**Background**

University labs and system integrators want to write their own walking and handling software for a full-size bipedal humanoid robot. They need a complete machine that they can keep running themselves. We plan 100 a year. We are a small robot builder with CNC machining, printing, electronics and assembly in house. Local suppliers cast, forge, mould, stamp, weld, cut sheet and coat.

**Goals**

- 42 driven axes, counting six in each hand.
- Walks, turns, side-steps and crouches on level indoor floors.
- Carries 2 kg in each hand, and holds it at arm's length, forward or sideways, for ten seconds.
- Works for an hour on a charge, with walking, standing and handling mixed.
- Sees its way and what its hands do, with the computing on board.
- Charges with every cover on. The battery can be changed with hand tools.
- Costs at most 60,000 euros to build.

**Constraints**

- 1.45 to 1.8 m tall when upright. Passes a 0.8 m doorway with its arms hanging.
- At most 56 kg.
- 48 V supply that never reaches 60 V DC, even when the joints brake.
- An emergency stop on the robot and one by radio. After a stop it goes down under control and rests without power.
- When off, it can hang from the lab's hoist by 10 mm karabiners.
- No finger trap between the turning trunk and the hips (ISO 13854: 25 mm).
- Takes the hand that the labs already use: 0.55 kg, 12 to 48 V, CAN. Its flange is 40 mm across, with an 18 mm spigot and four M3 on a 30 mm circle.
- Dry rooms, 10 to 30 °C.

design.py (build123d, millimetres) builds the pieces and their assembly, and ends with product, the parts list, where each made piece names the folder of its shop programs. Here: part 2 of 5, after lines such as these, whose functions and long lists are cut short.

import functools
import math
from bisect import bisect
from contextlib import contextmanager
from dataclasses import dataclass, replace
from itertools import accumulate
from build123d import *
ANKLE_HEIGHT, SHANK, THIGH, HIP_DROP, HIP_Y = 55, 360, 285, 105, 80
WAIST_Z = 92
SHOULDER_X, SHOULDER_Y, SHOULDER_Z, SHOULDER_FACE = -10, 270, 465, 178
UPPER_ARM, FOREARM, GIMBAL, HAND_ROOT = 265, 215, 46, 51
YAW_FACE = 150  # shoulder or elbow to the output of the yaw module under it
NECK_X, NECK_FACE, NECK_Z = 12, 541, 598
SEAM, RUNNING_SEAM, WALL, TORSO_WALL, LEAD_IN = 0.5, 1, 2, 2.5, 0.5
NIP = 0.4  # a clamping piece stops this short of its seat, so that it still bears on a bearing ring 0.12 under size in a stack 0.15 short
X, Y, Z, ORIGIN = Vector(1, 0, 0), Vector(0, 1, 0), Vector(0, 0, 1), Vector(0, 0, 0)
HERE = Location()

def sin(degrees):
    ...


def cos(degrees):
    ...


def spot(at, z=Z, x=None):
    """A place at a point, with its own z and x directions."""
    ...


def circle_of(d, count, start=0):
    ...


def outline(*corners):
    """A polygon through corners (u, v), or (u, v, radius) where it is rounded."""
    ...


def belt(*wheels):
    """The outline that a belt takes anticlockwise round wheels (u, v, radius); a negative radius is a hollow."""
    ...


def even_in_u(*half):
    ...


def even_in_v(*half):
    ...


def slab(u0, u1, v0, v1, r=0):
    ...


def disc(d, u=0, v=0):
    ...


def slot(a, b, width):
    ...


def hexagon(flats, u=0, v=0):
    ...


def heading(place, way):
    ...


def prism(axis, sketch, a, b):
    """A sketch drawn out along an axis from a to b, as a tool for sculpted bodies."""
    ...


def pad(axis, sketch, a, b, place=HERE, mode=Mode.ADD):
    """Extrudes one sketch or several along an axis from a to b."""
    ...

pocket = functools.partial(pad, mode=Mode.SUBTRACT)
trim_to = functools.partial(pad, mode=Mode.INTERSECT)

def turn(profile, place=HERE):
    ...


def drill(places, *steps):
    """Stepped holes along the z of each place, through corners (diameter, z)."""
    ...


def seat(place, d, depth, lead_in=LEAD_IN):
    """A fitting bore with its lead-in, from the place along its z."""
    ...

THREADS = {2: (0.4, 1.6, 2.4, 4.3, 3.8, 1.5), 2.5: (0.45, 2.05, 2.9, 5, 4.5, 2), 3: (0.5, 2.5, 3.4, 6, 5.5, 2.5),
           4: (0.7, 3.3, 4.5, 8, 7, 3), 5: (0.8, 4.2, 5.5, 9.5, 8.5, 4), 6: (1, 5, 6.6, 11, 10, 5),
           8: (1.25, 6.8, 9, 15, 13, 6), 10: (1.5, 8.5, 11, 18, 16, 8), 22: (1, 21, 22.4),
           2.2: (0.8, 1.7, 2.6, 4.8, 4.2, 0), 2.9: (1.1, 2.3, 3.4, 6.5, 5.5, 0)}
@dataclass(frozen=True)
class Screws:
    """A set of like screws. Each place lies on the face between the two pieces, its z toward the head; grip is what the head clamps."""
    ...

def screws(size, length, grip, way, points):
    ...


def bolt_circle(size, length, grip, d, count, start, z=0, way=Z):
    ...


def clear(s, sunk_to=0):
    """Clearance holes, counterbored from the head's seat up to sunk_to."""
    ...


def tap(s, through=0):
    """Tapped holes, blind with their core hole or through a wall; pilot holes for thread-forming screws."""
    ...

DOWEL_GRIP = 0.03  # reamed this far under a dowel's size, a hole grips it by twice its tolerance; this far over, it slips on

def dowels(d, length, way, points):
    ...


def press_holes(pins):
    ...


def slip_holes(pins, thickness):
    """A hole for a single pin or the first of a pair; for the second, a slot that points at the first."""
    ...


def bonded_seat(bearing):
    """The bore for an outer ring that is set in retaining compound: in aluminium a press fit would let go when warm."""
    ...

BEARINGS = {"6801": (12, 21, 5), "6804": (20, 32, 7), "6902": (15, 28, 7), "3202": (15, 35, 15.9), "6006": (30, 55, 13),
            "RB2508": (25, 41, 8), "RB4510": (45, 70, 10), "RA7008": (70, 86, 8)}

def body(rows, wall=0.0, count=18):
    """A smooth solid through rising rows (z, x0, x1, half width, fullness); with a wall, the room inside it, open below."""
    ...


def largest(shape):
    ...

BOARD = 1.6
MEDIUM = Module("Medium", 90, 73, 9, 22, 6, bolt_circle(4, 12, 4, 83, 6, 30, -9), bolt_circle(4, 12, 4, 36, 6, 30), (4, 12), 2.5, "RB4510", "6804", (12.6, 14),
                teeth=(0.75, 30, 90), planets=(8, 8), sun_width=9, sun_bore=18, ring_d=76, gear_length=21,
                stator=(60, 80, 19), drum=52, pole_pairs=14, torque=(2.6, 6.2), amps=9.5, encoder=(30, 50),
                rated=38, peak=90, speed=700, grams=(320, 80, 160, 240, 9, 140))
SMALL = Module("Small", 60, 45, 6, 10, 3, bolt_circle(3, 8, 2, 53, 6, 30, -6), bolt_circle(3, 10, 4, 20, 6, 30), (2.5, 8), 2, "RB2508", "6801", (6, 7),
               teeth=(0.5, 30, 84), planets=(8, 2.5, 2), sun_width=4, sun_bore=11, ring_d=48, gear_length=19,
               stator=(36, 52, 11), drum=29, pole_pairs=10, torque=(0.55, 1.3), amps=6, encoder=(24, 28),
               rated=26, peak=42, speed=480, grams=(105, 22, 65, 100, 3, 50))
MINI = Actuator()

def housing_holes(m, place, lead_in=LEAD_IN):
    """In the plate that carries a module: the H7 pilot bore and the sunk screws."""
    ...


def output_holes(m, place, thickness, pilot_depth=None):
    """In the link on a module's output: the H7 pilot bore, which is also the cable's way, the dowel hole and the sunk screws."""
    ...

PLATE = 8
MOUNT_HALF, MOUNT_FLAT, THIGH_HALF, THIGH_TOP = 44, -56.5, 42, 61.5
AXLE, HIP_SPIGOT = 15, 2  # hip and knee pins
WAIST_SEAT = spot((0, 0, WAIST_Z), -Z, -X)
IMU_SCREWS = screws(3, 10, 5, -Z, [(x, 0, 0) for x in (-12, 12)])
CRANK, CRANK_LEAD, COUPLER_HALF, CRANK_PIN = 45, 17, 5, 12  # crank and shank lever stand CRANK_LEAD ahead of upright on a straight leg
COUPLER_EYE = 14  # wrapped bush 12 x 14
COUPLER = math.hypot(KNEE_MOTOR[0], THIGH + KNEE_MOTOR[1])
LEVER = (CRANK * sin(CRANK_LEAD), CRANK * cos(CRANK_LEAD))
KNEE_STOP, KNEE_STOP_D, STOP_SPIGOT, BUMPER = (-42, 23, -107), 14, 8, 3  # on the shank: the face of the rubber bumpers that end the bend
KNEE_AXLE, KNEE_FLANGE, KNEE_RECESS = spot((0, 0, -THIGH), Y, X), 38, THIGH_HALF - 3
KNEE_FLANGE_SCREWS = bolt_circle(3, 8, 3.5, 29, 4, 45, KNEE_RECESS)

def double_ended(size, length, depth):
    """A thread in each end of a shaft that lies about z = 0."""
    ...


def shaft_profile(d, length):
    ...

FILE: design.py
def make_knee_coupler():
    """Its neck passes the knee spacers even with the bumpers pressed flat."""
    flank = ((24, -26, -20), (COUPLER - 80, 0, 6), (COUPLER - 42, -64, -60))
    with BuildPart() as part:
        pad("z", belt((0, 0, 12), *flank, (COUPLER, 0, 12), *((u, -v, r) for u, v, r in reversed(flank))), -COUPLER_HALF, COUPLER_HALF)
        for x in (0, COUPLER):
            seat(spot((x, 0, COUPLER_HALF), -Z), COUPLER_EYE, 2 * COUPLER_HALF)
    return part.part


KNEE_PIN = [(0, THIGH_HALF + 0.5), (KNEE_FLANGE, THIGH_HALF + 0.5, LEAD_IN), (KNEE_FLANGE, KNEE_RECESS), (AXLE - 0.01, KNEE_RECESS),
            (AXLE - 0.01, 1 - THIGH_HALF, LEAD_IN), (0, 1 - THIGH_HALF)]
KNEE_CAP = [(6.6, 3), (28, 3, 1), (28, 0), (6.6, 0)]
KNEE_SCREW = screws(6, 16, 4, -Z, [(0, 0, 1 - THIGH_HALF)])
# At the ends of the range the peak torque puts 10 kN through the coupler; the two knee bearings have a static rating of 13.6 kN.
SHANK_HALF, KNEE_BEARING, KNEE_BOSS = 33, "3202", 22
SPACER_HALF = SHANK_HALF - BEARINGS[KNEE_BEARING][2]
KNEE_SPACER = [(AXLE + 0.2, SPACER_HALF, LEAD_IN), (20, SPACER_HALF), (20, SPACER_HALF - 2), (30.6, SPACER_HALF - 2, LEAD_IN), (30.6, 7, LEAD_IN),
               (17.6, 7), (17.6, 0), (AXLE + 0.2, 0, 0.3)]


def make_knee_pin():
    with BuildPart() as part:
        turn(KNEE_PIN)
        tap(KNEE_SCREW)
        clear(KNEE_FLANGE_SCREWS)
    return part.part


def make_knee_spacer():
    """A pair takes the knee screw's clamp from inner ring to inner ring. The collar keeps it in line for the pin; the neck clears the coupler at full bend."""
    with BuildPart() as part:
        turn(KNEE_SPACER)
    return part.part


def make_knee_cap():
    with BuildPart() as part:
        turn(KNEE_CAP)
    return part.part


# ---------------------------------------------------------------- shank, ankle and foot: the same on both legs
SHANK_BACK, ANKLE_FACE = -19, 43
ANKLE_MOTORS = {"upper": (-76, -1), "lower": (-138, 1)}  # height, and the side to which the crank points
ANKLE_CRANK, CRANK_TOP, BALL_D, BALL_WIDTH, ROD_THREAD = 42, 11, 17.5, 18, 8
FORK_GAP, FORK_HALF, BLOCK_GAP, JOURNAL = 12.5, 18.5, 13.2, 10
THRUST_D, THRUST_FLANGE, THRUST_PLAY = 18, 1, 0.2  # the flanges of the four ISO 3547 ankle bushes take the thrust on the cross
THRUST_ROOT = 1  # the chamfer that clears the radius under such a flange
CROSS_HALF, CHEEK_HALF = (gap - THRUST_FLANGE - THRUST_PLAY for gap in (BLOCK_GAP, FORK_GAP))
INSTEP, INSTEP_SHAFT, INSTEP_D = (41, -11), 42, 12  # where the rods meet the foot; as far from the ankle as the cranks are long
ROD_D, ROD_END, RODS = 12, 28, {"upper": 284, "lower": 223}  # ball to ball
FOOT_TOP, SOLE, HEEL, TOE = -24, 6, -75, 154
CHANNEL_HALF, CHANNEL_FLOOR = 9.5, FOOT_TOP - 1.5  # lines up the two blocks of the roll axis
HEEL_HALF, INSTEP_HALF = CHANNEL_HALF - 0.02, CHANNEL_HALF - 0.06  # the instep block has more room, as its sides are cut in two set-ups
RIB_ROOT, RIB_WINDOW, RIB_GAP = 62, 90, 7  # the slots between the foot's ribs go right through up to RIB_WINDOW, where their floor is 1.3 thick
KNEE_CABLE, GROMMET_X = (22, -26), 24
CALF_SCREWS = screws(3, 10, 3, -X, [(SHANK_BACK, y, z) for y, z in ((-22, -174), (22, -174), (0, -36))])
STOP_SEATS = [spot((SHANK_BACK, side * KNEE_STOP[1], KNEE_STOP[2]), -X) for side in (1, -1)]
STOP_HEIGHT = SHANK_BACK - KNEE_STOP[0] - BUMPER
HEEL_BLOCK_SCREWS = screws(4, 16, 7, -Z, [(-19.5, y, CHANNEL_FLOOR) for y in (-5, 5)])
TOE_BLOCK_SCREWS = screws(5, 16, 6, -Z, [(x, 0, CHANNEL_FLOOR) for x in (19.5, 53)])


def ankle_seat(which):
    return spot((ANKLE_FACE, 0, ANKLE_MOTORS[which][0]), X, Y)


def make_shank():
    front, (_, bearing, width) = ANKLE_FACE - 1, BEARINGS[KNEE_BEARING]
    (upper, _), (lower, _) = ANKLE_MOTORS.values()
    with BuildPart() as part:
        pad("y", belt((*LEVER, 12), (0, 0, KNEE_BOSS), (SHANK_BACK - 20, -17, -20), (SHANK_BACK + 12, -190, 12), (0, -SHANK, 12), (front + 11, -195, -24),
                      (front - 8, -166, 8), (front - 12, -46, 12), (42, 6, -20)), -SHANK_HALF, SHANK_HALF)
        trim_to("x", even_in_u((FORK_HALF, -SHANK - 20), (FORK_HALF, -285, 100), (SHANK_HALF, -180, 60), (SHANK_HALF, KNEE_BOSS), (14, KNEE_BOSS, 9), (14, 70)), -40, 60)
        pocket("x", [slab(-COUPLER_HALF - 0.5, COUPLER_HALF + 0.5, -18, 80, 5.2), slab(-FORK_GAP, FORK_GAP, -SHANK - 30, 43 - SHANK, 9)], -40, 60)
        pocket("x", [disc(SMALL.d + 1, 0, upper), disc(SMALL.d + 1, 0, lower), slab(-14, 14, lower, upper)], -40, ANKLE_FACE - SMALL.face)
        for place in STOP_SEATS:  # in the solid wedges between the two modules
            seat(place * Rot(180, 0, 0), STOP_SPIGOT, STOP_SPIGOT + 1)
        pocket("x", slab(-40, 40, -200, lower + 1.5) - disc(2 * SHANK_HALF + 0.4, 0, lower + 1.5), front - 4, 60)  # two steps let the rods by when the toes are up
        pocket("x", slab(-40, 40, -200, lower - 6), front - 1.5, 60)
        pocket("x", even_in_u((19, -240, 9), (26, -184, 9)), -40, 15)
        pocket("x", even_in_u((13, -309, 9), (17, -246, 9)), -40, 10)
        pocket("x", [disc(10, side * KNEE_CABLE[0], KNEE_CABLE[1]) for side in (1, -1)], -40, 60)
        pocket("x", [disc(17, side * KNEE_CABLE[0], KNEE_CABLE[1]) for side in (1, -1)], GROMMET_X, 60)
        for which in ANKLE_MOTORS:
            housing_holes(SMALL, ankle_seat(which))
        for side, depth in ((1, width), (-1, width + NIP)):  # the second bearing stops on the spacers, and is bonded with the inner rings clamped
            seat(spot((0, side * SHANK_HALF, 0), Y * -side), bonded_seat(KNEE_BEARING), depth)
            seat(spot((0, side * FORK_GAP, -SHANK), Y * side), JOURNAL + 2, FORK_HALF - FORK_GAP, THRUST_ROOT)
        pocket("y", [disc(bearing - 4), disc(CRANK_PIN - DOWEL_GRIP, *LEVER)], -SHANK_HALF, SHANK_HALF)
        tap(CALF_SCREWS)
    return part.part


STOP_POST = [(0, STOP_HEIGHT), (KNEE_STOP_D, STOP_HEIGHT, 0.3), (KNEE_STOP_D, 0), (STOP_SPIGOT - 0.06, 0), (STOP_SPIGOT - 0.06, -STOP_SPIGOT, LEAD_IN), (0, -STOP_SPIGOT)]


def make_knee_stop():
    """Stands on the shank and 1 mm out of the calf cover, so that the cover stays free even under a bumper pressed flat"""
    with BuildPart() as part:
        turn(STOP_POST)
    return part.part


def make_knee_bumper():
    """90 Shore A"""
    with BuildPart() as part:
        pad("z", disc(KNEE_STOP_D), 0, BUMPER)
    return part.part


def make_calf_cover():
    """Over the backs and plugs of the two ankle modules; the knee cable enters at its top."""
    back = SHANK_BACK - 19
    with BuildPart() as part:
        pad("x", slab(-32.5, 32.5, -180, -46, 10), back, SHANK_BACK)
        chamfer(part.faces().sort_by(Axis.X)[0].edges(), 2.5)
        pocket("x", slab(-30.5, 30.5, -168, -48, 8), back + WALL, SHANK_BACK)
        pad("x", slab(-7, 7, -47, -30, 3), SHANK_BACK - 3, SHANK_BACK)
        pocket("z", [slab(back + 4, 0, *sorted((side * 11, side * 28))) for side in (1, -1)], -60, -40)
        drill(STOP_SEATS, (KNEE_STOP_D + 0.6, 0), (KNEE_STOP_D + 0.6, STOP_HEIGHT))
        clear(CALF_SCREWS, 30)
    return part.part


ROD_SCREW = screws(ROD_THREAD, 25, BALL_WIDTH, Z, [(ANKLE_CRANK, 0, CRANK_TOP)])  # tightened to 20 N m, which the ball's neck bears on steel


def make_ankle_crank():
    with BuildPart() as part:
        pad("z", belt((0, 0, 15), (ANKLE_CRANK, 0, 8)), 0, 7)
        pad("z", disc(16, ANKLE_CRANK, 0), 7, CRANK_TOP)
        output_holes(SMALL, HERE, 7)
        tap(ROD_SCREW, through=CRANK_TOP)
    return part.part


def rod_length(which):
    return RODS[which] - 2 * ROD_END


def rod_threads(which):
    return double_ended(ROD_THREAD, rod_length(which), 12)


def make_ankle_rod(which):
    with BuildPart() as part:
        Cylinder(ROD_D / 2, rod_length(which))
        tap(rod_threads(which))
    return part.part


def make_rod_end():
    """The eye lies about z, the shank runs along x."""
    with BuildPart() as part:
        Cylinder(12, 6)
        turn([(0, 10), (ROD_THREAD, 10, 1), (ROD_THREAD, ROD_END + 12, 0.8), (0, ROD_END + 12)], spot(ORIGIN, X))
        Sphere(BALL_D / 2 + 0.04, mode=Mode.SUBTRACT)
    return part.part


def make_rod_end_ball():
    with BuildPart() as part:
        Sphere(BALL_D / 2)
        Cylinder(5.2, BALL_WIDTH)
        Cylinder(ROD_THREAD / 2 + 0.02, BALL_WIDTH, mode=Mode.SUBTRACT)
    return part.part


def make_nut(size, flats, height):
    with BuildPart() as part:
        pad("z", hexagon(flats), 0, height)
        pocket("z", disc(size), 0, height)
    return part.part


CROSS = [(0, 24), (JOURNAL - 0.04, 24, LEAD_IN), (JOURNAL - 0.04, CROSS_HALF), (28, CROSS_HALF, 1), (28, -CROSS_HALF, 1),
         (JOURNAL - 0.04, -CROSS_HALF), (JOURNAL - 0.04, -24, LEAD_IN), (0, -24)]


def make_ankle_cross():
    """Its journals are the roll axis; the pitch pin is pressed through it."""
    with BuildPart() as part:
        turn(CROSS)
        trim_to("z", slab(-20, 20, -CHEEK_HALF, CHEEK_HALF), -30, 30)
        seat(spot((0, CHEEK_HALF, 0), -Y), JOURNAL - DOWEL_GRIP, 2 * FORK_GAP)
    return part.part


def make_ankle_bush(bore, length):
    """Its flange lies under z = 0, and counts in the length."""
    d, end = JOURNAL + 2.04, length - THRUST_FLANGE
    with BuildPart() as part:
        turn([(bore, -THRUST_FLANGE), (THRUST_D, -THRUST_FLANGE), (THRUST_D, 0), (d, 0), (d, end), (bore, end)])
    return part.part


def ankle_pillar(end, half):
    pad("x", even_in_u((half, CHANNEL_FLOOR), (half, half, 9.4)), end * BLOCK_GAP, end * 25.5)
    seat(spot((end * BLOCK_GAP, 0, 0), X * end), JOURNAL + 2, 12.3, THRUST_ROOT)


def make_heel_block():
    with BuildPart() as part:
        ankle_pillar(-1, HEEL_HALF)
        tap(HEEL_BLOCK_SCREWS)
    return part.part


def make_instep_block():
    """Front bearing of the roll axis, with the eye for the rods' shaft."""
    (x, z), half = INSTEP, INSTEP_HALF
    with BuildPart() as part:
        ankle_pillar(1, half)
        pad("y", outline((25.5, CHANNEL_FLOOR), (x + 17, CHANNEL_FLOOR), (x + 17, z + 4, 4), (x + 3, z + 8.5, 8), (x - 3, z + 8.5, 8), (x - 9, -7, 3.2), (25.5, -7)), -half, half)
        seat(spot((x, half, z), -Y), INSTEP_D, 2 * half)
        tap(TOE_BLOCK_SCREWS)
    return part.part


INSTEP_PIN, INSTEP_THREADS = shaft_profile(INSTEP_D + DOWEL_GRIP, INSTEP_SHAFT), double_ended(ROD_THREAD, INSTEP_SHAFT, 8)


def make_instep_shaft():
    with BuildPart() as part:
        turn(INSTEP_PIN)
        tap(INSTEP_THREADS)
    return part.part


def foot_plan():
    return even_in_v((HEEL, 29, 28), (-30, 29, 30), (5, 22, 60), (108, 47, 70), (TOE, 40, 36))


def make_foot():
    """An arch from the round heel to the fan of ribs over the toe pad."""
    bottom = SOLE - ANKLE_HEIGHT
    fan = [((RIB_ROOT, 10.5 * k), (143 - 3.5 * k * k, 15.5 * k)) for k in range(-2, 3)]
    windows = [(a, (RIB_WINDOW, a[1] + (b[1] - a[1]) * (RIB_WINDOW - a[0]) / (b[0] - a[0]))) for a, b in fan]
    with BuildPart() as part:
        pad("z", foot_plan(), bottom, FOOT_TOP)
        trim_to("y", outline((HEEL - 1, bottom), (-30, bottom), (-20, -37, 12), (62, -37, 60), (98, bottom), (TOE + 1, bottom), (TOE + 1, -39),
                             (88, FOOT_TOP, 150), (HEEL - 1, FOOT_TOP)), -60, 60)
        pocket("z", [slot(*ends, RIB_GAP) for ends in fan], bottom + 4, FOOT_TOP)
        pocket("z", [slot(*ends, RIB_GAP) for ends in windows], bottom, FOOT_TOP)
        pocket("z", disc(38, -49, 0), bottom + 4, FOOT_TOP)
        pocket("z", [slab(-9, 9, -14, 14, 5), *(slot((24, side * 17), (48, side * 21), 8) for side in (1, -1))], bottom, FOOT_TOP)
        pocket("z", slab(-40, INSTEP[0] + 23, -CHANNEL_HALF, CHANNEL_HALF, 5), CHANNEL_FLOOR, FOOT_TOP)
        clear(HEEL_BLOCK_SCREWS, 30)
        clear(TOE_BLOCK_SCREWS, 30)
    return part.part


PADS = {"Heel pad": (HEEL - 1, -31), "Toe pad": (99, TOE + 1)}


def make_pad(name):
    with BuildPart() as part:
        pad("z", foot_plan(), 0, SOLE)
        trim_to("z", slab(*PADS[name], -60, 60), 0, SOLE)
    return part.part


# ---------------------------------------------------------------- torso cage and what it carries; sizes inside the shells
CAGE_X, CAGE_Y, CAGE_TOP = 62, 130, NECK_FACE - 1 - PLATE
SLEEVE = SHOULDER_FACE - CAGE_Y  # a module's output face to the foot of its sleeve
CAGE_FLOOR = WAIST_Z + SLEEVE + PLATE
HEM = WAIST_Z + 27  # under this only the round sleeve turns over the pelvis: the finger gap of ISO 13854, and 2 mm for the shells' tolerance
SHELF_Z, BATTERY = 204, (-62, 73, 105, 108)  # back, front, half width, height
EYE_Y, EYE_THREAD, EYE_STUD, ROOF_NOTCH, TIE_MOUNT = 108, 10, 22, -22, 4
FAN_Y, FAN_Z, CARRIER_X = (-47, 0, 47), 500, 76
CHEST_CAMERA_Z, CHEST_TILT = 421, 30  # height of the lenses; they look down at the hands
POWER_BOARD, POWER_BOARD_Z, SPACER = (180, 110), 380, 6
POWER_SOCKETS = {  # J1 onward: plug, and its place on the board, whose x points to the robot's right. Only sockets of one voltage and pin order share a kind of plug.
    "battery": ("XT90", -56, -23), "left leg": ("Mini-Fit 2x4", -50, -41), "right leg": ("Mini-Fit 2x4", 68, -41), "waist": ("JST VH 4", 31, -42),
    "inertial unit": ("JST GH 4", -24, -42), "left arm": ("JST VH 4", -61, 21), "right arm": ("JST VH 4", 78, 21), "neck": ("JST XA 4", 12, 34),
    "motion computer": ("JST VH 2", -30, 46), "vision computer": ("JST VH 2", 62, 46), "bridge": ("JST PH 4", -18, 25), "stop button": ("JST XH 4", 29, 24),
    "left fan": ("JST PH 2", -14, 48), "middle fan": ("JST PH 2", 12, 48), "right fan": ("JST PH 2", 24, 48),
    "stop receiver": ("JST PH 6", -50, 50), "brake resistor": ("XT60", -79, -12),
}
CAN_BUSES = {"left leg": "CAN1", "right leg": "CAN2", "waist": "CAN3", "neck": "CAN3", "left arm": "CAN4", "right arm": "CAN5", "inertial unit": "CAN6"}
VOLTS, FUSE_PEG = 48, (-34.1, -23)
BRAKE_OHMS, BRAKE_WATTS = 1.5, 100
BRAKE_AMPS = round(math.sqrt(BRAKE_WATTS / BRAKE_OHMS))  # rms of the chopper's 38 A pulses
MAIN_FUSE, BRANCH_FUSE, WRIST_FUSE, HAND_FUSE = 40, 6, 3, 2
FUSES = {"left leg": 20, "right leg": 20, "left arm": 5, "right arm": 5, "waist": 10, "neck": 2}
SHOULDER_SEAT = spot((SHOULDER_X, SHOULDER_FACE, SHOULDER_Z), Y, (-sin(60), 0, -cos(60)))
NECK_SEAT = spot((NECK_X, 0, NECK_FACE), Z, Y)
CHEST_CAMERA = spot((88, 0, CHEST_CAMERA_Z + 12.5), (cos(CHEST_TILT), 0, -sin(CHEST_TILT)), Y)
RESISTOR, RECEIVER = spot((-29, CAGE_Y - PLATE, 356), -Y, Z), spot((20, 46, CAGE_TOP), -Z, X)
BOARD_PLACE = spot((-PLATE / 2 - SPACER, 0, POWER_BOARD_Z), -X, -Y)
COMPUTERS = {"Motion computer": (54, 40), "Vision computer": (-54, 52)}  # y, height
COMPUTER_Z, COMPUTER_SIZE, DECK_TOP = 371, 102, 440

FLOOR_SCREWS = screws(4, 12, 3.5, -Z, [(x, CAGE_Y - PLATE / 2, CAGE_FLOOR) for x in (-48, -16, 16, 48)])
ROOF_SCREWS = screws(4, 12, 3.5, Z, [(x, CAGE_Y - PLATE / 2, CAGE_TOP) for x in (-34, 4, 24)])
FLOOR_DOWELS = dowels(4, 12, -Z, [(x, CAGE_Y - PLATE / 2, CAGE_FLOOR) for x in (-32, 32)])
ROOF_DOWELS = dowels(4, 12, Z, [(x, CAGE_Y - PLATE / 2, CAGE_TOP) for x in (-24, 14)])
SHELF_SCREWS = screws(4, 12, 3.5, Y, [(x, CAGE_Y - PLATE, SHELF_Z - PLATE / 2) for x in (-36, 0, 36)])
DECK_SCREWS = screws(4, 12, 3.5, Y, [(0, CAGE_Y - PLATE, z) for z in (332, 360, 388)])
SLEEVE_FLANGE = bolt_circle(4, 12, 5, 108, 6, 30, -SLEEVE)
BATTERY_SCREWS = screws(4, 12, 3, -X, [(BATTERY[0] + 3, y, SHELF_Z - PLATE / 2) for y in (-70, 70)])
RAIL_PLACE, RAIL_HALF, RAIL_PLAY = Pos(12, CAGE_Y - PLATE, SHELF_Z + BATTERY[3]), 50, 0.3
RAIL_SCREWS = screws(4, 12, 3.5, Y, [(x, 0, -5) for x in (-30, 0, 30)])
DOOR_POST_SCREWS = screws(3, 10, 4, -X, [(BATTERY[0] + 3, y, SHELF_Z - 4.5) for y in (-35, 35)])
BOARD_SCREWS = screws(3, 14, SPACER + BOARD, Z, [(x, y, -SPACER) for x in (-84, 0, 84) for y in (-49, 49)])
COMPUTER_SCREWS = screws(3, 10, 4.5, -Z, [(x, y, 0) for x in (-38, 38) for y in (-34, 34)])
CARRIER_SCREWS = screws(3, 10, 3, X, [(44, y, CAGE_TOP + PLATE / 2) for y in (-55, 55)])
FAN_SCREWS = screws(2.9, 16, 10, Z, [(16, 16, 0), (-16, -16, 0)])
CAMERA_SCREWS = screws(3, 6, 3, -Z, [(x, 0, 0) for x in (-22.5, 22.5)])
RESISTOR_SCREWS = screws(4, 10, 3.5, Z, [(x, y, 0) for x in (-17.5, 17.5) for y in (-18.5, 18.5)])  # the usual 100 W case
RECEIVER_SCREWS = screws(3, 10, 4.5, -Z, [(x, 0, 0) for x in (-12, 12)])
MICROPHONE_SCREWS = screws(3, 6, 3, -Z, [(0, y, 0) for y in (-12, 12)])


def fan_place(y):
    return spot((CARRIER_X, y, FAN_Z), X, Y)


def computer_place(name):
    return spot((PLATE / 2, COMPUTERS[name][0], COMPUTER_Z), X, Y)


def flipped(place):
    """The same place on the right side."""
    def other(v):
        return Vector(v.X, -v.Y, v.Z)
    return spot(other(place.position), other(heading(place, Z)), other(heading(place, X)))


def both_sides(s):
    return replace(s, places=s.places + tuple(flipped(p) for p in s.places))


def make_cage_floor():
    with BuildPart() as part:
        pad("z", slab(-CAGE_X, CAGE_X, -CAGE_Y - 2, CAGE_Y + 2, 2), CAGE_FLOOR - PLATE, CAGE_FLOOR)
        pocket("z", [slab(-48, 48, *sorted((side * 64, side * 112)), 12) for side in (1, -1)], CAGE_FLOOR - 5, CAGE_FLOOR)
        seat(Pos(0, 0, CAGE_FLOOR - PLATE), MEDIUM.d + 6, PLATE)
        tap(SLEEVE_FLANGE.at(WAIST_SEAT), through=PLATE)
        clear(both_sides(FLOOR_SCREWS), PLATE)
        slip_holes(both_sides(FLOOR_DOWELS), PLATE)
    return part.part


@functools.cache
def make_side_plate():
    inside = CAGE_Y - PLATE
    with BuildPart() as part:
        pad("y", outline((-CAGE_X, CAGE_FLOOR), (CAGE_X, CAGE_FLOOR), (CAGE_X, 495, 30), (42, CAGE_TOP), (-52, CAGE_TOP), (-72, 490, 30),
                         (-72, 430, 30), (-CAGE_X, 400, 30)), inside, CAGE_Y)
        pocket("y", [disc(MEDIUM.d + 6, SHOULDER_X, SHOULDER_Z), slab(-40, 40, CAGE_FLOOR + 16, 186, 10), slab(-36, 36, 220, 296, 14)], inside, CAGE_Y)
        clear(SHELF_SCREWS, PLATE)
        clear(DECK_SCREWS, PLATE)
        clear(RAIL_SCREWS.at(RAIL_PLACE), PLATE)
        for end in (1, -1):
            clear(lug_screws(end))
            tap(side_screws(end), through=PLATE)
        tap(SLEEVE_FLANGE.at(SHOULDER_SEAT), through=PLATE)
        tap(FLANK_SCREWS, through=PLATE)
        tap(RESISTOR_SCREWS.at(RESISTOR), through=PLATE)
        tap(FLOOR_SCREWS)
        tap(ROOF_SCREWS)
        press_holes(FLOOR_DOWELS)
        press_holes(ROOF_DOWELS)
    return part.part


def make_cage_roof():
    """The shoulder beam: it carries the neck and the lifting eyes."""
    with BuildPart() as part:
        pad("z", slab(-48, 44, -CAGE_Y - 2, CAGE_Y + 2, 6), CAGE_TOP, CAGE_TOP + PLATE)
        pocket("z", disc(MINI.d + 2, NECK_X, 0), CAGE_TOP, NECK_FACE - MINI.face)
        pocket("z", [slab(-60, ROOF_NOTCH, -16, 16, 8), *(slab(-30, 26, *sorted((side * 64, side * 94)), 10) for side in (1, -1))], CAGE_TOP, CAGE_TOP + PLATE)
        housing_holes(MINI, NECK_SEAT)
        clear(both_sides(ROOF_SCREWS), PLATE)
        slip_holes(both_sides(ROOF_DOWELS), PLATE)
        pocket("z", [disc(EYE_THREAD + 0.5, SIDE_SEAM, y) for y in (-EYE_Y, EYE_Y)], CAGE_TOP, CAGE_TOP + PLATE)
        clear(RECEIVER_SCREWS.at(RECEIVER), PLATE)
        tap(COLLAR_SCREWS, through=PLATE)
        tap(YOKE_SCREWS, through=PLATE)
        tap(CARRIER_SCREWS)
    return part.part


def make_battery_shelf():
    inside = CAGE_Y - PLATE
    with BuildPart() as part:
        pad("z", slab(BATTERY[0] + 3, CAGE_X, -inside, inside, 3), SHELF_Z - PLATE, SHELF_Z)
        pocket("z", [slab(-42, 46, y - 29, y + 29, 12) for y in (-72, 0, 72)], SHELF_Z - PLATE, SHELF_Z)
        pocket("z", slab(-80, -42, -140, -BATTERY[2] - 1, 9), SHELF_Z - PLATE, SHELF_Z)  # the pelvis loom passes beside the battery
        tap(both_sides(SHELF_SCREWS))
        tap(BATTERY_SCREWS)
        tap(DOOR_POST_SCREWS)
    return part.part


def make_battery_rail():
    """An angle on each side plate, round the pack's top edge: it holds the pack down and sideways in a fall. z = 0 is the pack's top."""
    wall = BATTERY[2] + RAIL_PLAY - RAIL_PLACE.position.Y
    with BuildPart() as part:
        pad("z", slab(-RAIL_HALF, RAIL_HALF, wall - 14, 0), RAIL_PLAY, 7)
        pad("z", even_in_u((RAIL_HALF - 8, wall), (RAIL_HALF, wall + 2), (RAIL_HALF, 0)), -11, RAIL_PLAY)
        pocket("y", [outline((end * (RAIL_HALF - 8), RAIL_PLAY), (end * RAIL_HALF, RAIL_PLAY), (end * RAIL_HALF, RAIL_PLAY + 2)) for end in (1, -1)], wall - 14, wall)
        tap(RAIL_SCREWS)
    return part.part


def make_electronics_deck():
    """Shear wall between the side plates: computers in front, power board behind."""
    inside = CAGE_Y - PLATE
    with BuildPart() as part:
        pad("x", even_in_u((inside, 320, 3), (inside, 398, 3), (100, 398, 9), (100, 418, 9), (84, DECK_TOP, 9)), -PLATE / 2, PLATE / 2)
        pocket("x", [slab(y - 28, y + 28, COMPUTER_Z - 28, COMPUTER_Z + 28, 12) for y, _ in COMPUTERS.values()], -PLATE / 2, PLATE / 2)
        for name in COMPUTERS:
            clear(COMPUTER_SCREWS.at(computer_place(name)), PLATE)
        tap(BOARD_SCREWS.at(BOARD_PLACE), through=PLATE)
        tap(both_sides(DECK_SCREWS))
    return part.part


def sleeve_profile():
    foot, d = -SLEEVE, MEDIUM.d
    return [(MEDIUM.nose, -1), (d + 8, -1, 2), (d + 8, foot + 5), (118, foot + 5, LEAD_IN), (118, foot), (d + 5.95, foot), (d + 5.95, foot - 3, LEAD_IN),
            (d + 1, foot - 3, LEAD_IN), (d + 1, -MEDIUM.face), (MEDIUM.nose, -MEDIUM.face, LEAD_IN)]


def make_shoulder_sleeve():
    """Holds a shoulder pitch module out to the opening in the shell; a third one holds the waist module under the cage."""
    with BuildPart() as part:
        turn(sleeve_profile())
        clear(MEDIUM.mount, PLATE)
        clear(SLEEVE_FLANGE)
    return part.part


def make_front_carrier():
    """Hangs from the roof behind the chest, with the three fans and the chest camera."""
    back, top = CARRIER_X - 3, CAGE_TOP + PLATE
    with BuildPart() as part:
        pad("x", even_in_u((32, CHEST_CAMERA_Z + 6, 4), (32, 460), (72, 476), (72, CAGE_TOP - 1)), back, CARRIER_X)
        pad("y", outline((44, top), (47, top), (47, CAGE_TOP - 1), (back, CAGE_TOP - 1), (back, CAGE_TOP - 5), (44, CAGE_TOP - 5)), -72, 72)
        pad("z", [disc(12, y, 0) for y in (-22.5, 22.5)], -18, 0, CHEST_CAMERA)
        for y in FAN_Y:
            pad("z", [disc(8, p.position.X, p.position.Y) for p in FAN_SCREWS.places], -10, 0, fan_place(y))
            pocket("z", [disc(36), disc(8, 0, -26)], -10, 0, fan_place(y))
            tap(FAN_SCREWS.at(fan_place(y)))
        clear(CAMERA_SCREWS.at(CHEST_CAMERA), 24)
        clear(CARRIER_SCREWS)
    return part.part


def make_power_board():
    w, h = POWER_BOARD
    with BuildPart() as part:
        pad("z", slab(-w / 2, w / 2, -h / 2, h / 2), 0, BOARD)
        pocket("z", [disc(2.4, *FUSE_PEG), *(disc(3.2, p.position.X, p.position.Y) for p in BOARD_SCREWS.places)], 0, BOARD)
    return part.part


BATTERY_SOCKET, BATTERY_WELL = (BATTERY[0], 25, 290), (-30, 30, 226, 256)


def make_battery():
    """Cased pack; it slides in from behind, between shelf and rails, and two tabs under its back keep it there."""
    back, front, half, height = BATTERY
    with BuildPart() as part:
        pad("z", slab(back, front, -half, half, 12), SHELF_Z, SHELF_Z + height)
        pad("x", [slab(y - 12, y + 12, SHELF_Z - 10, SHELF_Z + 10, 3) for y in (-70, 70)], back, back + 3)
        clear(BATTERY_SCREWS)
        pocket("z", slab(-10.7, 10.7, -5.2, 5.2), -11, 0, spot(BATTERY_SOCKET, -X, Y))  # XT90
        pad("z", [disc(5.5, x, 0) for x in (-5.45, 5.45)], -11, -1, spot(BATTERY_SOCKET, -X, Y))
        pad("x", disc(19, 14, sum(BATTERY_WELL[2:]) / 2), back - 3, back)  # switch
        pocket("x", disc(16, -14, sum(BATTERY_WELL[2:]) / 2), back, back + 10)  # charging socket
    return part.part


# Sockets in a computer's top: x, z, width, height.
PORTS = {"power": (-38, 12, 7.4, 7.4), "network": (-14, 14, 12.2, 7), "USB 1": (12, 10, 12.6, 5), "USB 2": (12, 28, 12.6, 5), "USB 3": (-38, 30, 12.6, 5)}


def make_computer(name):
    half, height = COMPUTER_SIZE / 2, COMPUTERS[name][1]
    with BuildPart() as part:
        pad("z", slab(-half, half, -half, half, 5), 0, height)
        pocket("z", [slab(x - 2.5, x + 2.5, -half, half) for x in range(-40, 41, 10)], height - 5, height)
        side = 1 if COMPUTERS[name][0] > 0 else -1
        pocket("y", [slab(side * x - w / 2, side * x + w / 2, z - h / 2, z + h / 2) for x, z, w, h in PORTS.values()], half - 14, half)
        tap(COMPUTER_SCREWS, through=COMPUTER_SCREWS.depth)
    return part.part


CAMERA_SOCKET, CAMERA_DEPTH = (37, 0, 0), 25


def make_depth_camera():
    with BuildPart() as part:
        pad("z", slot((-32.5, 0), (32.5, 0), 25), 0, CAMERA_DEPTH)
        pocket("z", [disc(9, x, 0) for x in (-31, -16, 8, 31)], CAMERA_DEPTH - 1, CAMERA_DEPTH)
        pocket("z", slab(CAMERA_SOCKET[0] - 1.7, CAMERA_SOCKET[0] + 1.7, -4.5, 4.5, 1.2), 0, 7)  # USB-C
        tap(CAMERA_SCREWS, through=CAMERA_SCREWS.depth)
    return part.part

def make_microphone_array():
    with BuildPart() as part:
        turn([(0, 0), (44, 0), (44, 12, 2), (26, 12), (20, 22, 2), (0, 22)])
        pocket("x", slab(-4.5, 4.5, 4.3, 7.7, 1.2), -23, -15)  # USB-C
        tap(MICROPHONE_SCREWS, through=MICROPHONE_SCREWS.depth)
    return part.part


def make_inertial_unit():
    with BuildPart() as part:
        pad("z", slab(-18, 18, -16, 16, 3), 0, 16)
        pocket("y", slab(-5.2, 5.2, 5.5, 10.5), 11, 16)  # JST PH, 4 pins
        tap(IMU_SCREWS, through=IMU_SCREWS.depth)
    return part.part


RESISTOR_LEADS = (32.5, 0, 14)


def make_brake_resistor():
    """Both leads leave its upper end."""
    half = RESISTOR_LEADS[0]
    with BuildPart() as part:
        pad("z", slab(-half, half, -23.5, 23.5), 0, RESISTOR_SCREWS.grip)
        pad("x", slab(-13.5, 13.5, 1, 24, 2), -half, half)
        clear(RESISTOR_SCREWS)
    return part.part


def make_stop_receiver():
    with BuildPart() as part:
        pad("z", slab(-20, 20, -15, 15, 3), 0, 14)
        pocket("x", slab(-7.2, 7.2, 4.5, 9.5), -20, -15)  # JST PH, 6 pins
        tap(RECEIVER_SCREWS, through=RECEIVER_SCREWS.depth)
    return part.part


def make_fan():
    with BuildPart() as part:
        pad("z", slab(-20, 20, -20, 20, 3), 0, 10)
        pocket("z", [disc(37), *(disc(3.4, x, y) for x in (-16, 16) for y in (-16, 16))], 0, 10)
        pad("z", [disc(18), *(slot(a, b, 2) for a, b in zip(circle_of(14, 7), circle_of(37, 7, 35)))], 1, 9)
    return part.part


def make_stop_button():
    """22 mm latching mushroom; z = 0 is the panel's face."""
    with BuildPart() as part:
        turn([(0, -30), (22, -30), (22, 0), (29, 0), (29, 6, 1), (18, 6), (18, 12), (38, 12), (38, 22, 4), (0, 22)])
    return part.part


def make_tie_mount():
    """The bundle lies along x on its bridge."""
    with BuildPart() as part:
        pad("z", slab(-4, 4, -3, 3, 0.5), 0, TIE_MOUNT)
        pocket("y", slab(-2, 2, 0.8, TIE_MOUNT - 1.2), -3, 3)
    return part.part


WRIST_FUSE_PLACE, WRIST_FUSE_HEIGHT = spot((6, 15, -SMALL.length), -Z, X), 8  # on the back of the forearm yaw module


def make_wrist_fuse():
    """Both leads leave its top."""
    with BuildPart() as part:
        pad("z", slab(-4.5, 4.5, -2.5, 2.5, 1), 0, WRIST_FUSE_HEIGHT)
    return part.part


def make_grommet(hole, bore, length):
    with BuildPart() as part:
        turn([(bore, 2), (hole + 3, 2, 0.8), (hole + 3, 0), (hole + 0.5, 0), (hole + 0.5, -length, LEAD_IN), (bore, -length)])
    return part.part


def make_lifting_eye():
    """Its stud passes through the roof to a nut; the 14 mm eye stands clear of the shell and takes a 10 mm karabiner. z = 0 is the collar's face."""
    with BuildPart() as part:
        turn([(0, -EYE_STUD), (EYE_THREAD, -EYE_STUD, 1), (EYE_THREAD, 0), (22, 0), (22, 5, 1), (14, 5), (12, 12), (12, 31.5, 2), (0, 31.5)])
        with Locations(spot((0, 0, 39), X)):
            Torus(10, 3)
    return part.part


# ---------------------------------------------------------------- arm and neck brackets; sizes under the shells
SMALL_FACE, MINI_FACE = 33, 25  # the limb's centre line to the output face of a module that lies across it
SHOULDER_REACH, SHOULDER_NECK, SHOULDER_HEAD, NECK_D = SHOULDER_Y - SHOULDER_FACE, 46, 18, 50
ARM_BACK, ARM_RELIEF = 36.5, (SMALL.d + 0.8, 10.5)
STRAP_INSIDE, STRAP_OUTSIDE, STRAP_HALF, STRAP_RECESS, STRAP_WINDOW = 36, 45, 19, 40, -55
RING_D = 65.5  # round a shoulder roll or elbow module
CUP_BACK, CUP_TOP = 8, SHOULDER_REACH + 16  # of the shoulder bracket's cup
ACROSS_FACE = spot((SMALL_FACE, 0, 0), X, Z)  # the output that carries an arm bracket
YAW_SEAT = spot((0, 0, -YAW_FACE), -Z, Y)
MINI_ACROSS = spot((MINI_FACE, 0, 0), X, Z)
GIMBAL_SEATS = (spot((MINI_FACE, 0, 0), X, Z), spot((0, -MINI_FACE, -GIMBAL), -Y, X))
BARREL_SCREWS = Screws(3, 8, 3, tuple(spot((9, side * SHOULDER_HEAD, SHOULDER_NECK + 11), Y * side) for side in (1, -1)))
WRIST_COVER_SCREWS = Screws(2.5, 8, 2, tuple(spot((MINI_FACE + 3, side * 18, -24), Y * side) for side in (1, -1)))
CONVERTER, GAP_PAD = (22, 35), 0.5  # the hand's 24 V board
CONVERTER_PLACE = spot((MINI_FACE + 6 + GAP_PAD, 0, -24), X, -Z)
CONVERTER_SCREWS = screws(2, 6, GAP_PAD + BOARD, Z, [(7.5, y, -GAP_PAD) for y in (-14, 14)])
HAND_PILOT, HAND_SCREWS = 18, bolt_circle(3, 12, 6, 30, 4, 45)  # hand flange, 40 across with four M3


def across_seat(reach):
    return spot((SMALL_FACE, 0, reach), X, Y)


def make_shoulder_bracket():
    """The neck on the shoulder pitch output, with the cup that holds the roll module; z runs outward.
    The cup's wall grows out of the head and takes the arm's moments off its floor; it is open at the far side for the driver."""
    plate, head = SMALL_FACE - SMALL.face, SHOULDER_REACH - SMALL.d / 2 - 1
    with BuildPart() as part:
        pad("z", disc(NECK_D), 0, SHOULDER_NECK)
        pad("z", slab(-25, SMALL_FACE - 1, -SHOULDER_HEAD, SHOULDER_HEAD), SHOULDER_NECK, head)
        with BuildSketch(mode=Mode.PRIVATE) as ring:
            add([slab(-SHOULDER_HEAD, SHOULDER_HEAD, head, SHOULDER_REACH), disc(RING_D, 0, SHOULDER_REACH)])
            fillet(ring.vertices().group_by(Axis.Y)[1], 5.1)
        pad("x", ring.face(), CUP_BACK, SMALL_FACE - 1)
        pocket("x", [disc(SMALL.d + 1, 0, SHOULDER_REACH), slab(-40, 40, CUP_TOP, CUP_TOP + 40)], CUP_BACK, plate)
        output_holes(MEDIUM, HERE, head + 6)
        drill(MEDIUM.output.places, (9, MEDIUM.output.grip), (9, head + 6))
        pocket("x", slab(-4, 4, SHOULDER_NECK + 2, head + 5, 3.2), -30, 0)  # cable way
        housing_holes(SMALL, across_seat(SHOULDER_REACH))
        tap(BARREL_SCREWS)
    return part.part


def make_arm_bracket():
    """From a shoulder roll or elbow output down to the ring of the yaw module, round which it is a stepped channel.
    Its strap fills the cheek of the shell, and the cable follows it in a shallow groove."""
    ring, clear_r = SMALL.face - YAW_FACE, SMALL.d / 2 + 0.5
    with BuildPart() as part:
        pad("y", outline((STRAP_INSIDE, -41, 6), (STRAP_INSIDE, -37), (ARM_BACK, -37), (ARM_BACK, ring), (21.5, ring), (21.5, -84, 10), (28, -48, 10)), -30, 30)
        trim_to("x", even_in_u((27, ring), (27, -84, 20), (15, -54, 10), (15, -36)), 0, 50)
        pad("x", even_in_u((15, -72), (15, -54, 10), (STRAP_HALF, -40, 20), (STRAP_HALF, STRAP_HALF, STRAP_HALF - 0.5)), STRAP_INSIDE, STRAP_OUTSIDE)
        pocket("y", outline((STRAP_OUTSIDE, -30), (43, -49, 20), (ARM_BACK, -71), (ARM_BACK, -80), (50, -80), (50, -30)), -30, 30)
        for d, top in ((74, -69), (80, -56), (86, -42), (92, -34)):
            pocket("z", disc(120) - disc(d), ring, top)
        for half, floor in ((22, 26.2), (16, clear_r)):
            pocket("x", outline((-half, ring, 10.2), (half, ring, 10.2), (half, -76, 10.2), (-half, -76, 10.2)), 0, floor)
        pocket("z", disc(ARM_RELIEF[0]), ring, ring + ARM_RELIEF[1])
        with BuildSketch(mode=Mode.PRIVATE) as foot:
            add(even_in_v((-31.5, 31.5, 31), (8, 31.5, 20), (19, 27, 11), (ARM_BACK, 27)))
            Circle(37, mode=Mode.INTERSECT)
        pad("z", foot.face(), 1 - YAW_FACE, ring)
        pocket("x", belt((0, 0, 14), (0, -17, 4.5)), STRAP_RECESS, 50)
        pocket("x", slot((0, -17), (0, STRAP_WINDOW), 6.2), STRAP_RECESS + 1, 50)
        pocket("x", slot((0, STRAP_WINDOW), (0, STRAP_WINDOW - 8), 6.2), 0, 50)
        pad("x", disc(SMALL.shoulder), SMALL_FACE, STRAP_INSIDE)
        output_holes(SMALL, ACROSS_FACE, STRAP_RECESS - SMALL_FACE)
        housing_holes(SMALL, YAW_SEAT, lead_in=0)
        tap(SHOULDER_FORK.stud_screws, through=STRAP_OUTSIDE - STRAP_INSIDE)
    return part.part


ELBOW_REACH, ELBOW_INSIDE, ELBOW_FOOT = UPPER_ARM - YAW_FACE, 18, 9
ELBOW_SCREWS = replace(SMALL.output, length=14, grip=ELBOW_FOOT)
ELBOW_BRACKET = spot((0, 0, ELBOW_REACH), -Z, X)  # the yaw output, seen from the elbow


def make_elbow_bracket():
    """From the upper-arm yaw output down to the cup of the elbow module, drawn about the elbow."""
    plate, outer = SMALL_FACE - SMALL.face, SMALL_FACE - 1
    with BuildPart() as part:
        pad("x", belt((0, 0, RING_D / 2), (12.7, 36.2, -5.5), (14, ELBOW_REACH - 12, 2), (14, ELBOW_REACH + 2, 2), (-14, ELBOW_REACH + 2, 2),
                      (-14, ELBOW_REACH - 12, 2), (-12.7, 36.2, -5.5)), ELBOW_INSIDE, outer)
        pocket("x", disc(SMALL.d + 1), 0, plate)
        pocket("z", disc(100), ELBOW_REACH, ELBOW_REACH + 10)
        pad("z", even_in_v((-16, 16, 15.5), (outer, 16)), ELBOW_REACH - ELBOW_FOOT, ELBOW_REACH)
        output_holes(replace(SMALL, output=ELBOW_SCREWS), ELBOW_BRACKET, ELBOW_FOOT)
        housing_holes(SMALL, across_seat(0))
        tap(SLEEVE_SCREWS)
        tap(ELBOW_COVER_SCREW)
    return part.part


def angle_link(reach, half, foot, window):
    """An L: its upright lies on a small actuator's output, its foot lies reach below that axis. The cable crosses it by the window."""
    pad("x", outline((-half, -reach), (half, -reach), (half, 14, 13.5), (-half, 14, 13.5)), MINI_FACE, MINI_FACE + 6)
    pad("z", even_in_v((-half - 1, half, half - 2), (MINI_FACE + 6, half)), -reach, foot - reach)
    pocket("x", slab(-7, 7, *window, 4), MINI_FACE, MINI_FACE + 6)
    output_holes(MINI, MINI_ACROSS, 6)


WRIST_BRACKET = spot((0, 0, YAW_FACE - FOREARM), Z, X)  # the forearm yaw output, seen from the wrist
WRIST_HALF = 16
NECK_BRACKET = spot((0, 0, NECK_FACE - NECK_Z), Z, X)


def make_wrist_bracket():
    with BuildPart() as part:
        angle_link(FOREARM - YAW_FACE, WRIST_HALF, 7, (-45, -17))
        output_holes(SMALL, WRIST_BRACKET, 7)
        tap(WRIST_FORK.stud_screws, through=6)
    return part.part


def make_neck_bracket():
    with BuildPart() as part:
        angle_link(NECK_Z - NECK_FACE, 16, 6, (-45, -17))
        output_holes(MINI, NECK_BRACKET, 6)
    return part.part


def make_hand_link():
    with BuildPart() as part:
        angle_link(HAND_ROOT, 18, 6, (6.5 - HAND_ROOT, -35.5))
        seat(Pos(0, 0, -HAND_ROOT), HAND_PILOT, 6)
        clear(HAND_SCREWS.at(Pos(0, 0, -HAND_ROOT)))
        tap(WRIST_COVER_SCREWS)
        tap(CONVERTER_SCREWS.at(CONVERTER_PLACE), through=6)
    return part.part


def make_converter_layer(thickness):
    """The hand's converter board, or the pad that insulates it from the link."""
    w, h = CONVERTER
    with BuildPart() as part:
        pad("z", slab(-w / 2, w / 2, -h / 2, h / 2), 0, thickness)
        pocket("z", [disc(2.2, p.position.X, p.position.Y) for p in CONVERTER_SCREWS.places], 0, thickness)
    return part.part


@functools.cache
def make_gimbal_block():
    """Holds two small actuators crosswise, in a wrist or the neck."""
    plate, outer, ring = MINI_FACE - MINI.face, MINI_FACE - 1, MINI.d / 2 + 1.5
    with BuildPart() as part:
        pad("z", slab(-ring, outer, -outer, ring), 12 - GIMBAL, -12)
        pad("x", outline((-ring, -13), (ring, -13), (ring, ring, ring - 0.1), (-ring, ring, ring - 0.1)), plate, outer)
        pad("y", outline((-ring, 13 - GIMBAL), (ring, 13 - GIMBAL), (ring, -GIMBAL - ring, ring - 0.1), (-ring, -GIMBAL - ring, ring - 0.1)), -outer, -plate)
        for place in GIMBAL_SEATS:
            pocket("z", disc(MINI.d + 1), -60, -MINI.face, place)
            housing_holes(MINI, place)
    return part.part


# ---------------------------------------------------------------- hand: a bought unit with six drives
# z = 0 is its flange, the thumb lies toward x and the palm faces -y. A digit runs along its -z and curls about its x.
PALM = ((-90, -41, 41, 11, 5), (-60, -42, 42, 15, 4), (-28, -42, 42, 17, 3.5), (-12, -38, 38, 18, 3), (-5, -27, 27, 18, 2.4))
KNUCKLE_Z, PHALANX, FINGER_HALF, FINGER_LINK = -98.5, 32, 7.2, 3.5
FINGERS = {"index": (30, 44, -3), "middle": (10, 50, 0), "ring": (-10, 44, 1), "little": (-30, 32, 3)}  # x, length of the tip, splay
THUMB_AXIS, THUMB_ROOT, THUMB_DROOP, THUMB_TIP = (33, 0, -26), (24, 0, -4), 44, 36
THUMB_PLACE = spot(THUMB_ROOT, (-cos(THUMB_DROOP), 0, sin(THUMB_DROOP)), -Y)


def knuckle(name):
    x, _, splay = FINGERS[name]
    return Pos(x, 0, KNUCKLE_Z) * Rot(0, splay, 0)


def knuckle_lug(place, root, link_y):
    """The tongue that a phalanx swings on, slotted for the link and its pin."""
    pad("x", slot((0, 0), (0, root), 12.6), -3.8, 3.8, place)
    pad("x", disc(3), -6, 6, place)
    pocket("x", slab(-8, 8, -7.5, 7.5), -1.4, 1.4, place)
    pad("x", disc(2, link_y, -FINGER_LINK), -2, 2, place)


@functools.cache
def make_palm():
    x, _, z = THUMB_AXIS
    with BuildPart() as part:
        add(body(PALM, count=10))
        turn([(0, -10), (40, -10), (40, 0, LEAD_IN), (HAND_PILOT - 0.05, 0), (HAND_PILOT - 0.05, 2, LEAD_IN), (0, 2)])
        pocket("z", slab(x - 13, 60, -30, 30), z - 13.3, z + 13.3)
        pad("z", disc(4, x, 0), z - 14, z + 14)
        for name in FINGERS:
            knuckle_lug(knuckle(name), 9, FINGER_LINK)
        pocket("z", slab(-5.2, 5.2, -2.5, 2.5), -3, 2)  # JST PH, 4 pins
        tap(HAND_SCREWS, through=HAND_SCREWS.depth)
    return part.part


@functools.cache
def make_thumb_base():
    with BuildPart() as part:
        pad("z", slot((0, 0), (20, 0), 23), -13, 13)
        trim_to("y", outline((-13, -13), (16, -13), (26, 8), (16, 13, 10), (-13, 13)), -12, 12)
        pocket("x", disc(26), -15, 15, THUMB_PLACE)
        knuckle_lug(THUMB_PLACE, 13, FINGER_LINK)
        pocket("z", disc(4.08), -13, 13)
    return part.part


def make_phalanx(root=7.5, half=FINGER_HALF):
    with BuildPart() as part:
        pad("x", belt((0, 0, root), (0, -PHALANX, min(root, 9))), -half, half)
        fillet(part.edges().filter_by(Plane.YZ), half - 4.5)
        pocket("y", [slab(-4, 4, -9, 20), slab(-4, 4, -PHALANX - 20, 9 - PHALANX)], -20, 20)
        pocket("z", slab(-1.5, 1.5, -5.5, 5.5), -PHALANX, 0)
        pocket("x", [disc(3.06), disc(3.06, 0, -PHALANX)], -6.1, 6.1)
    return part.part


def make_fingertip(length, r=7, half=FINGER_HALF - 0.3):
    top = -r - 1
    with BuildPart() as part:
        pad("x", outline((r, top), (r - 1, -0.6 * length, 30), (2, -length, 4.6), (-9, -length + 1, 4.6), (1 - r, -0.55 * length, 30), (-r, top)), -half, half)
        fillet([e for e in part.edges().filter_by(Plane.YZ) if e.center().Z < top - 0.5], 4.4)
        knuckle_lug(HERE, -9, -FINGER_LINK)
    return part.part


def make_finger_link():
    """Crosses inside the phalanx and curls the tip with it."""
    ends = (FINGER_LINK, -FINGER_LINK), (-FINGER_LINK, -PHALANX - FINGER_LINK)
    with BuildPart() as part:
        pad("x", [slot(*ends, 2.4), *(disc(4, *p) for p in ends)], -1.25, 1.25)
        pocket("x", [disc(2.06, *p) for p in ends], -2, 2)
    return part.part


# ---------------------------------------------------------------- torso shells
TORSO = ((WAIST_Z + 25, -98, 108, 136, 2.6), (200, -103, 116, 141, 2.6), (300, -112, 121, 150, 2.6), (360, -117, 122, 157, 2.55),
         (415, -119, 122, 168, 2.45), (465, -117, 119, 178, 2.4), (512, -107, 111, 170, 2.4), (545, -88, 92, 150, 2.5),
         (563, -64, 62, 128, 2.6), (572, -40, 24, 98, 2.6))
PANEL_EDGE = ((58, 120, 26), (122, 360, 200), (131, 470, 150), (131, 620))  # (y, z) where the side shells begin
ARCH = ((-101, 100), (-92, 235, 90), (-45, 312, 55), (45, 312, 70), (93, 235, 130), (97, 100))  # (x, z) over the flanks
ARCH_LAND = ((81, 120), (94, 165, 300), (104, 219, 120), (148, 300), (148, 120))  # (y, z); blunts the arch's front edge to a land of 1 mm
SIDE_SEAM, SHOULDER_HOLE, SKIRT = -12, 106, 128
NECKLINE = (-62, 90, 70, 36)  # back, front, half width, corner
COLLAR = ((540, -60, 88, 68, 2.2), (562, -55, 80, 64, 2.1), (576, -42, 66, 54, 2), (587, -35, 59, 47, 2), (598, -33, 57, 45, 2))
BIB, BIB_RISE = ((76, 434, 26), (97, 520, 80), (101, 551)), 2.5
GRILLE_PITCH, GRILLE_CELL = 8, 6
CAMERA_SLOT, SILL = (50, 7), ((104, -12.5), (125, -24.5))  # half width, and height over the lenses; (x, z from the lenses) of the slope under the camera
HATCH = (88, 335, 505, 20)  # half width, bottom, top, corner
PACK_X, PACK_SEAT = -146, -124
LUG_Z, LUG_X = (395, 524), {1: (52, 36), -1: (-52, -46)}
SIDE_BOSSES = {1: ((50, 318), (52, 420)), -1: ((-50, 325), (-40, 385))}
PACK_SCREWS = screws(2.9, 13, 4, -X, [(PACK_SEAT, y, z) for y in (-74, 74) for z in (349, 491)])
YOKE_SCREWS = screws(3, 10, 4, Z, [(28, y, CAGE_TOP + PLATE) for y in (-115, 115)])
COLLAR_SCREWS = screws(3, 10, 4, Z, [(-30, y, CAGE_TOP + PLATE) for y in (-52, 52)])
FLANK_SCREWS = screws(3, 10, 3, Y, [(x, CAGE_Y, z) for x, z in ((45, 215), (52, 172), (-52, 172))])
STOP_Z = 470
DOOR_HALF, DOOR_TOP = 113, 328
DOOR_TAB_SCREWS = screws(2.9, 13, 4, -X, [(-105, y, DOOR_TOP - 7) for y in (-45, 45)])
SIDE_LEAN, CHEST_LEAN, BACK_LEAN = Rot(10, -22, 6), Rot(0, 45, 0), Rot(0, -12, 0)  # large shells take least room in the printer so
CHEST_BOND = ((77, 433, 27), (93, 497), (200, 497), (200, 620))  # the chest is two prints, bonded round the bib


def panel_outline(grow=0.0):
    return even_in_u(*((c[0] + grow, c[1] - grow, *c[2:]) for c in PANEL_EDGE))


def neckline(grow=0.0):
    back, front, half, corner = NECKLINE
    return slab(back - grow, front + grow, -half - grow, half + grow, corner + grow)


def lug_screws(end):
    """Through the side plates into the chest (end 1) or the back (end -1)."""
    return Screws(2.9, 16, PLATE, tuple(spot((x, side * (CAGE_Y - PLATE), z), Y * side) for side in (1, -1) for x, z in zip(LUG_X[end], LUG_Z)))


def side_screws(end):
    return screws(3, 10, 4, Y, [(x, CAGE_Y, z) for x, z in SIDE_BOSSES[end]])


@functools.cache
def torso_skin():
    return body(TORSO, count=24) - body(TORSO, TORSO_WALL, 24)


def centre_panel(end):
    """What chest and back share: the panel between the side shells, four lugs and notches for the lifting eyes."""
    add(largest(torso_skin() & prism("x", panel_outline(), SIDE_SEAM + end * SEAM / 2, end * 200)))
    inside = CAGE_Y - PLATE
    lugs = [prism("y", slab(*sorted((x - end * 6, end * 130)), z - 6, z + 6), side * (inside - 12), side * inside)
            for side in (1, -1) for x, z in zip(LUG_X[end], LUG_Z)]
    add([lug & body(TORSO, TORSO_WALL / 2, 24) for lug in lugs])
    tap(lug_screws(end))
    pocket("z", [slot((SIDE_SEAM, y - 5), (SIDE_SEAM, y + 5), 13) for y in (-EYE_Y, EYE_Y)], CAGE_TOP, 620)


def make_leaning(lean, shell, *args):
    """A shell as it lies in the printer."""
    upright = shell(*args)
    with BuildPart() as part:
        add(upright.moved(lean))
    return part.part


@functools.cache
def chest_shell():
    cells = [(GRILLE_PITCH * (i + j / 2), GRILLE_PITCH * j * cos(30)) for i in range(-2, 3) for j in range(-2, 3) if abs(i + j) < 3]
    lattice = [(GRILLE_PITCH * (i + j % 2 / 2), GRILLE_PITCH * j * cos(30)) for i in range(-10, 11) for j in range(-4, 4)]
    pores = [(u, v) for u, v in lattice if abs(u) < 78 and all(math.hypot(u - y, v) > 24 for y in FAN_Y)]
    (half, height), sill = CAMERA_SLOT, [(x, CHEST_CAMERA_Z + z) for x, z in SILL]
    with BuildPart() as part:
        centre_panel(1)
        add((body(TORSO, -BIB_RISE, 24) & prism("x", even_in_u(*BIB), 20, 200)) - body(TORSO, TORSO_WALL / 2, 24))
        pocket("z", neckline(SEAM), CAGE_TOP, 620)
        ducts = [prism("x", disc(44, y, FAN_Z) - disc(41, y, FAN_Z), CARRIER_X + 13, 140) for y in FAN_Y]  # from the grilles to the fans
        rib = outline((CAGE_X + SEAM, SHELF_Z - 1), (CAGE_X + SEAM, SHELF_Z - PLATE - 1), (104, SKIRT), (130, SKIRT), (130, SHELF_Z - 1))
        ribs = [prism("y", rib, y - 1.5, y + 1.5) for y in (-24, 24)]  # take a push on the belly to the battery shelf
        bosses = [prism("z", disc(10, p.position.X, p.position.Y), p.position.Z, 620) for p in YOKE_SCREWS.places]
        ledge = prism("y", outline(*((x, z - TORSO_WALL) for x, z in sill), *((x, z + 1) for x, z in reversed(sill))), 1 - half, half - 1)  # closes the gap under the camera
        add([feature & body(TORSO, TORSO_WALL / 2, 24) for feature in (*ducts, *ribs, *bosses, ledge)])
        clear(YOKE_SCREWS, 40)
        pocket("x", [hexagon(GRILLE_CELL, y + u, FAN_Z + v) for y in FAN_Y for u, v in cells], 80, 140)
        pocket("x", [disc(2, u, FAN_Z + v) for u, v in pores], 80, 140)
        pocket("y", outline((100, sill[0][1]), *sill, (sill[1][0], CHEST_CAMERA_Z + height), (100, CHEST_CAMERA_Z + height)), -half, half)
    return part.part


def make_chest_section(upper):
    whole = chest_shell()
    with BuildPart() as part:
        add(whole)
        (trim_to if upper else pocket)("x", even_in_u(*CHEST_BOND), -200, 200)
    return part.part


def make_back_shell():
    half, bottom, top, corner = HATCH
    bosses = [disc(11, p.position.Y, p.position.Z) for p in PACK_SCREWS.places]
    with BuildPart() as part:
        centre_panel(-1)
        pocket("z", neckline(SEAM), CAGE_TOP, 620)
        add([prism("x", boss, PACK_SEAT, -90) - body(TORSO, 9, 24) for boss in bosses])
        pocket("x", slab(18 - half, half - 18, bottom + 8, top - 8, corner), -140, -80)
        pocket("x", slab(-200, 200, 80, DOOR_TOP + SEAM), -200, 0)
        for x, y, z in (p.position for p in DOOR_TAB_SCREWS.places):
            add(prism("y", outline((x, z - 5), (x + 13, z - 5), (x + 13, z + 19), (-130, z + 19), (-130, z + 8), (x, z + 8)), y - 6, y + 6) & body(TORSO, TORSO_WALL / 2, 24))
        tap(DOOR_TAB_SCREWS)
        tap(PACK_SCREWS)
    return part.part


def make_battery_door():
    """The lower back, as wide as the battery. Its well leads to the pack's switch and charging socket"""
    y0, y1, z0, z1 = BATTERY_WELL
    inside = [prism("x", slab(y0 - WALL, y1 + WALL, z0 - WALL, z1 + WALL, 8 + WALL), -130, BATTERY[0] - 1),
              *(prism("x", slab(p.position.Y - 6, p.position.Y + 6, SHELF_Z - 11, SHELF_Z - 0.4, 1), -130, p.position.X) for p in DOOR_POST_SCREWS.places),
              *(prism("x", disc(11, p.position.Y, p.position.Z), -130, p.position.X) for p in DOOR_TAB_SCREWS.places)]
    with BuildPart() as part:
        arches = prism("y", outline(*ARCH), -220, 220) - prism("x", panel_outline(), -200, 200)
        add(largest((torso_skin() & prism("x", slab(-DOOR_HALF, DOOR_HALF, ARCH[0][1] + 1, DOOR_TOP), -200, -40)) - arches))
        add([feature & body(TORSO, TORSO_WALL / 2, 24) for feature in inside])
        pocket("x", slab(*BATTERY_WELL, 8), -130, -40)
        clear(DOOR_POST_SCREWS, 60)
        clear(DOOR_TAB_SCREWS, 20)
    return part.part


def make_back_pack():
    """Hatch over the power board, with the air outlet and the stop button"""
    half, bottom, top, corner = HATCH
    with BuildPart() as part:
        pad("x", slab(-half, half, bottom, top, corner), PACK_X, -90)
        fillet(part.faces().sort_by(Axis.X)[0].edges(), 12)
        with BuildPart(mode=Mode.SUBTRACT) as room:
            pad("x", slab(TORSO_WALL - half, half - TORSO_WALL, bottom + TORSO_WALL, top - TORSO_WALL, corner - TORSO_WALL), PACK_X + TORSO_WALL, -80)
            fillet(room.faces().sort_by(Axis.X)[0].edges(), 12 - TORSO_WALL)
        pad("x", [disc(11, p.position.Y, p.position.Z) for p in PACK_SCREWS.places], PACK_X + WALL, PACK_SEAT)
        add(body(TORSO, -SEAM, 24), mode=Mode.SUBTRACT)
        clear(PACK_SCREWS, 30)
        pocket("x", [slot((-50, z), (50, z), 4) for z in range(360, 430, 10)], PACK_X, PACK_X + 5)
        pocket("x", disc(THREADS[22][2], 0, STOP_Z), PACK_X, PACK_X + 5)  # IEC 60947-5-1 panel hole
    return part.part
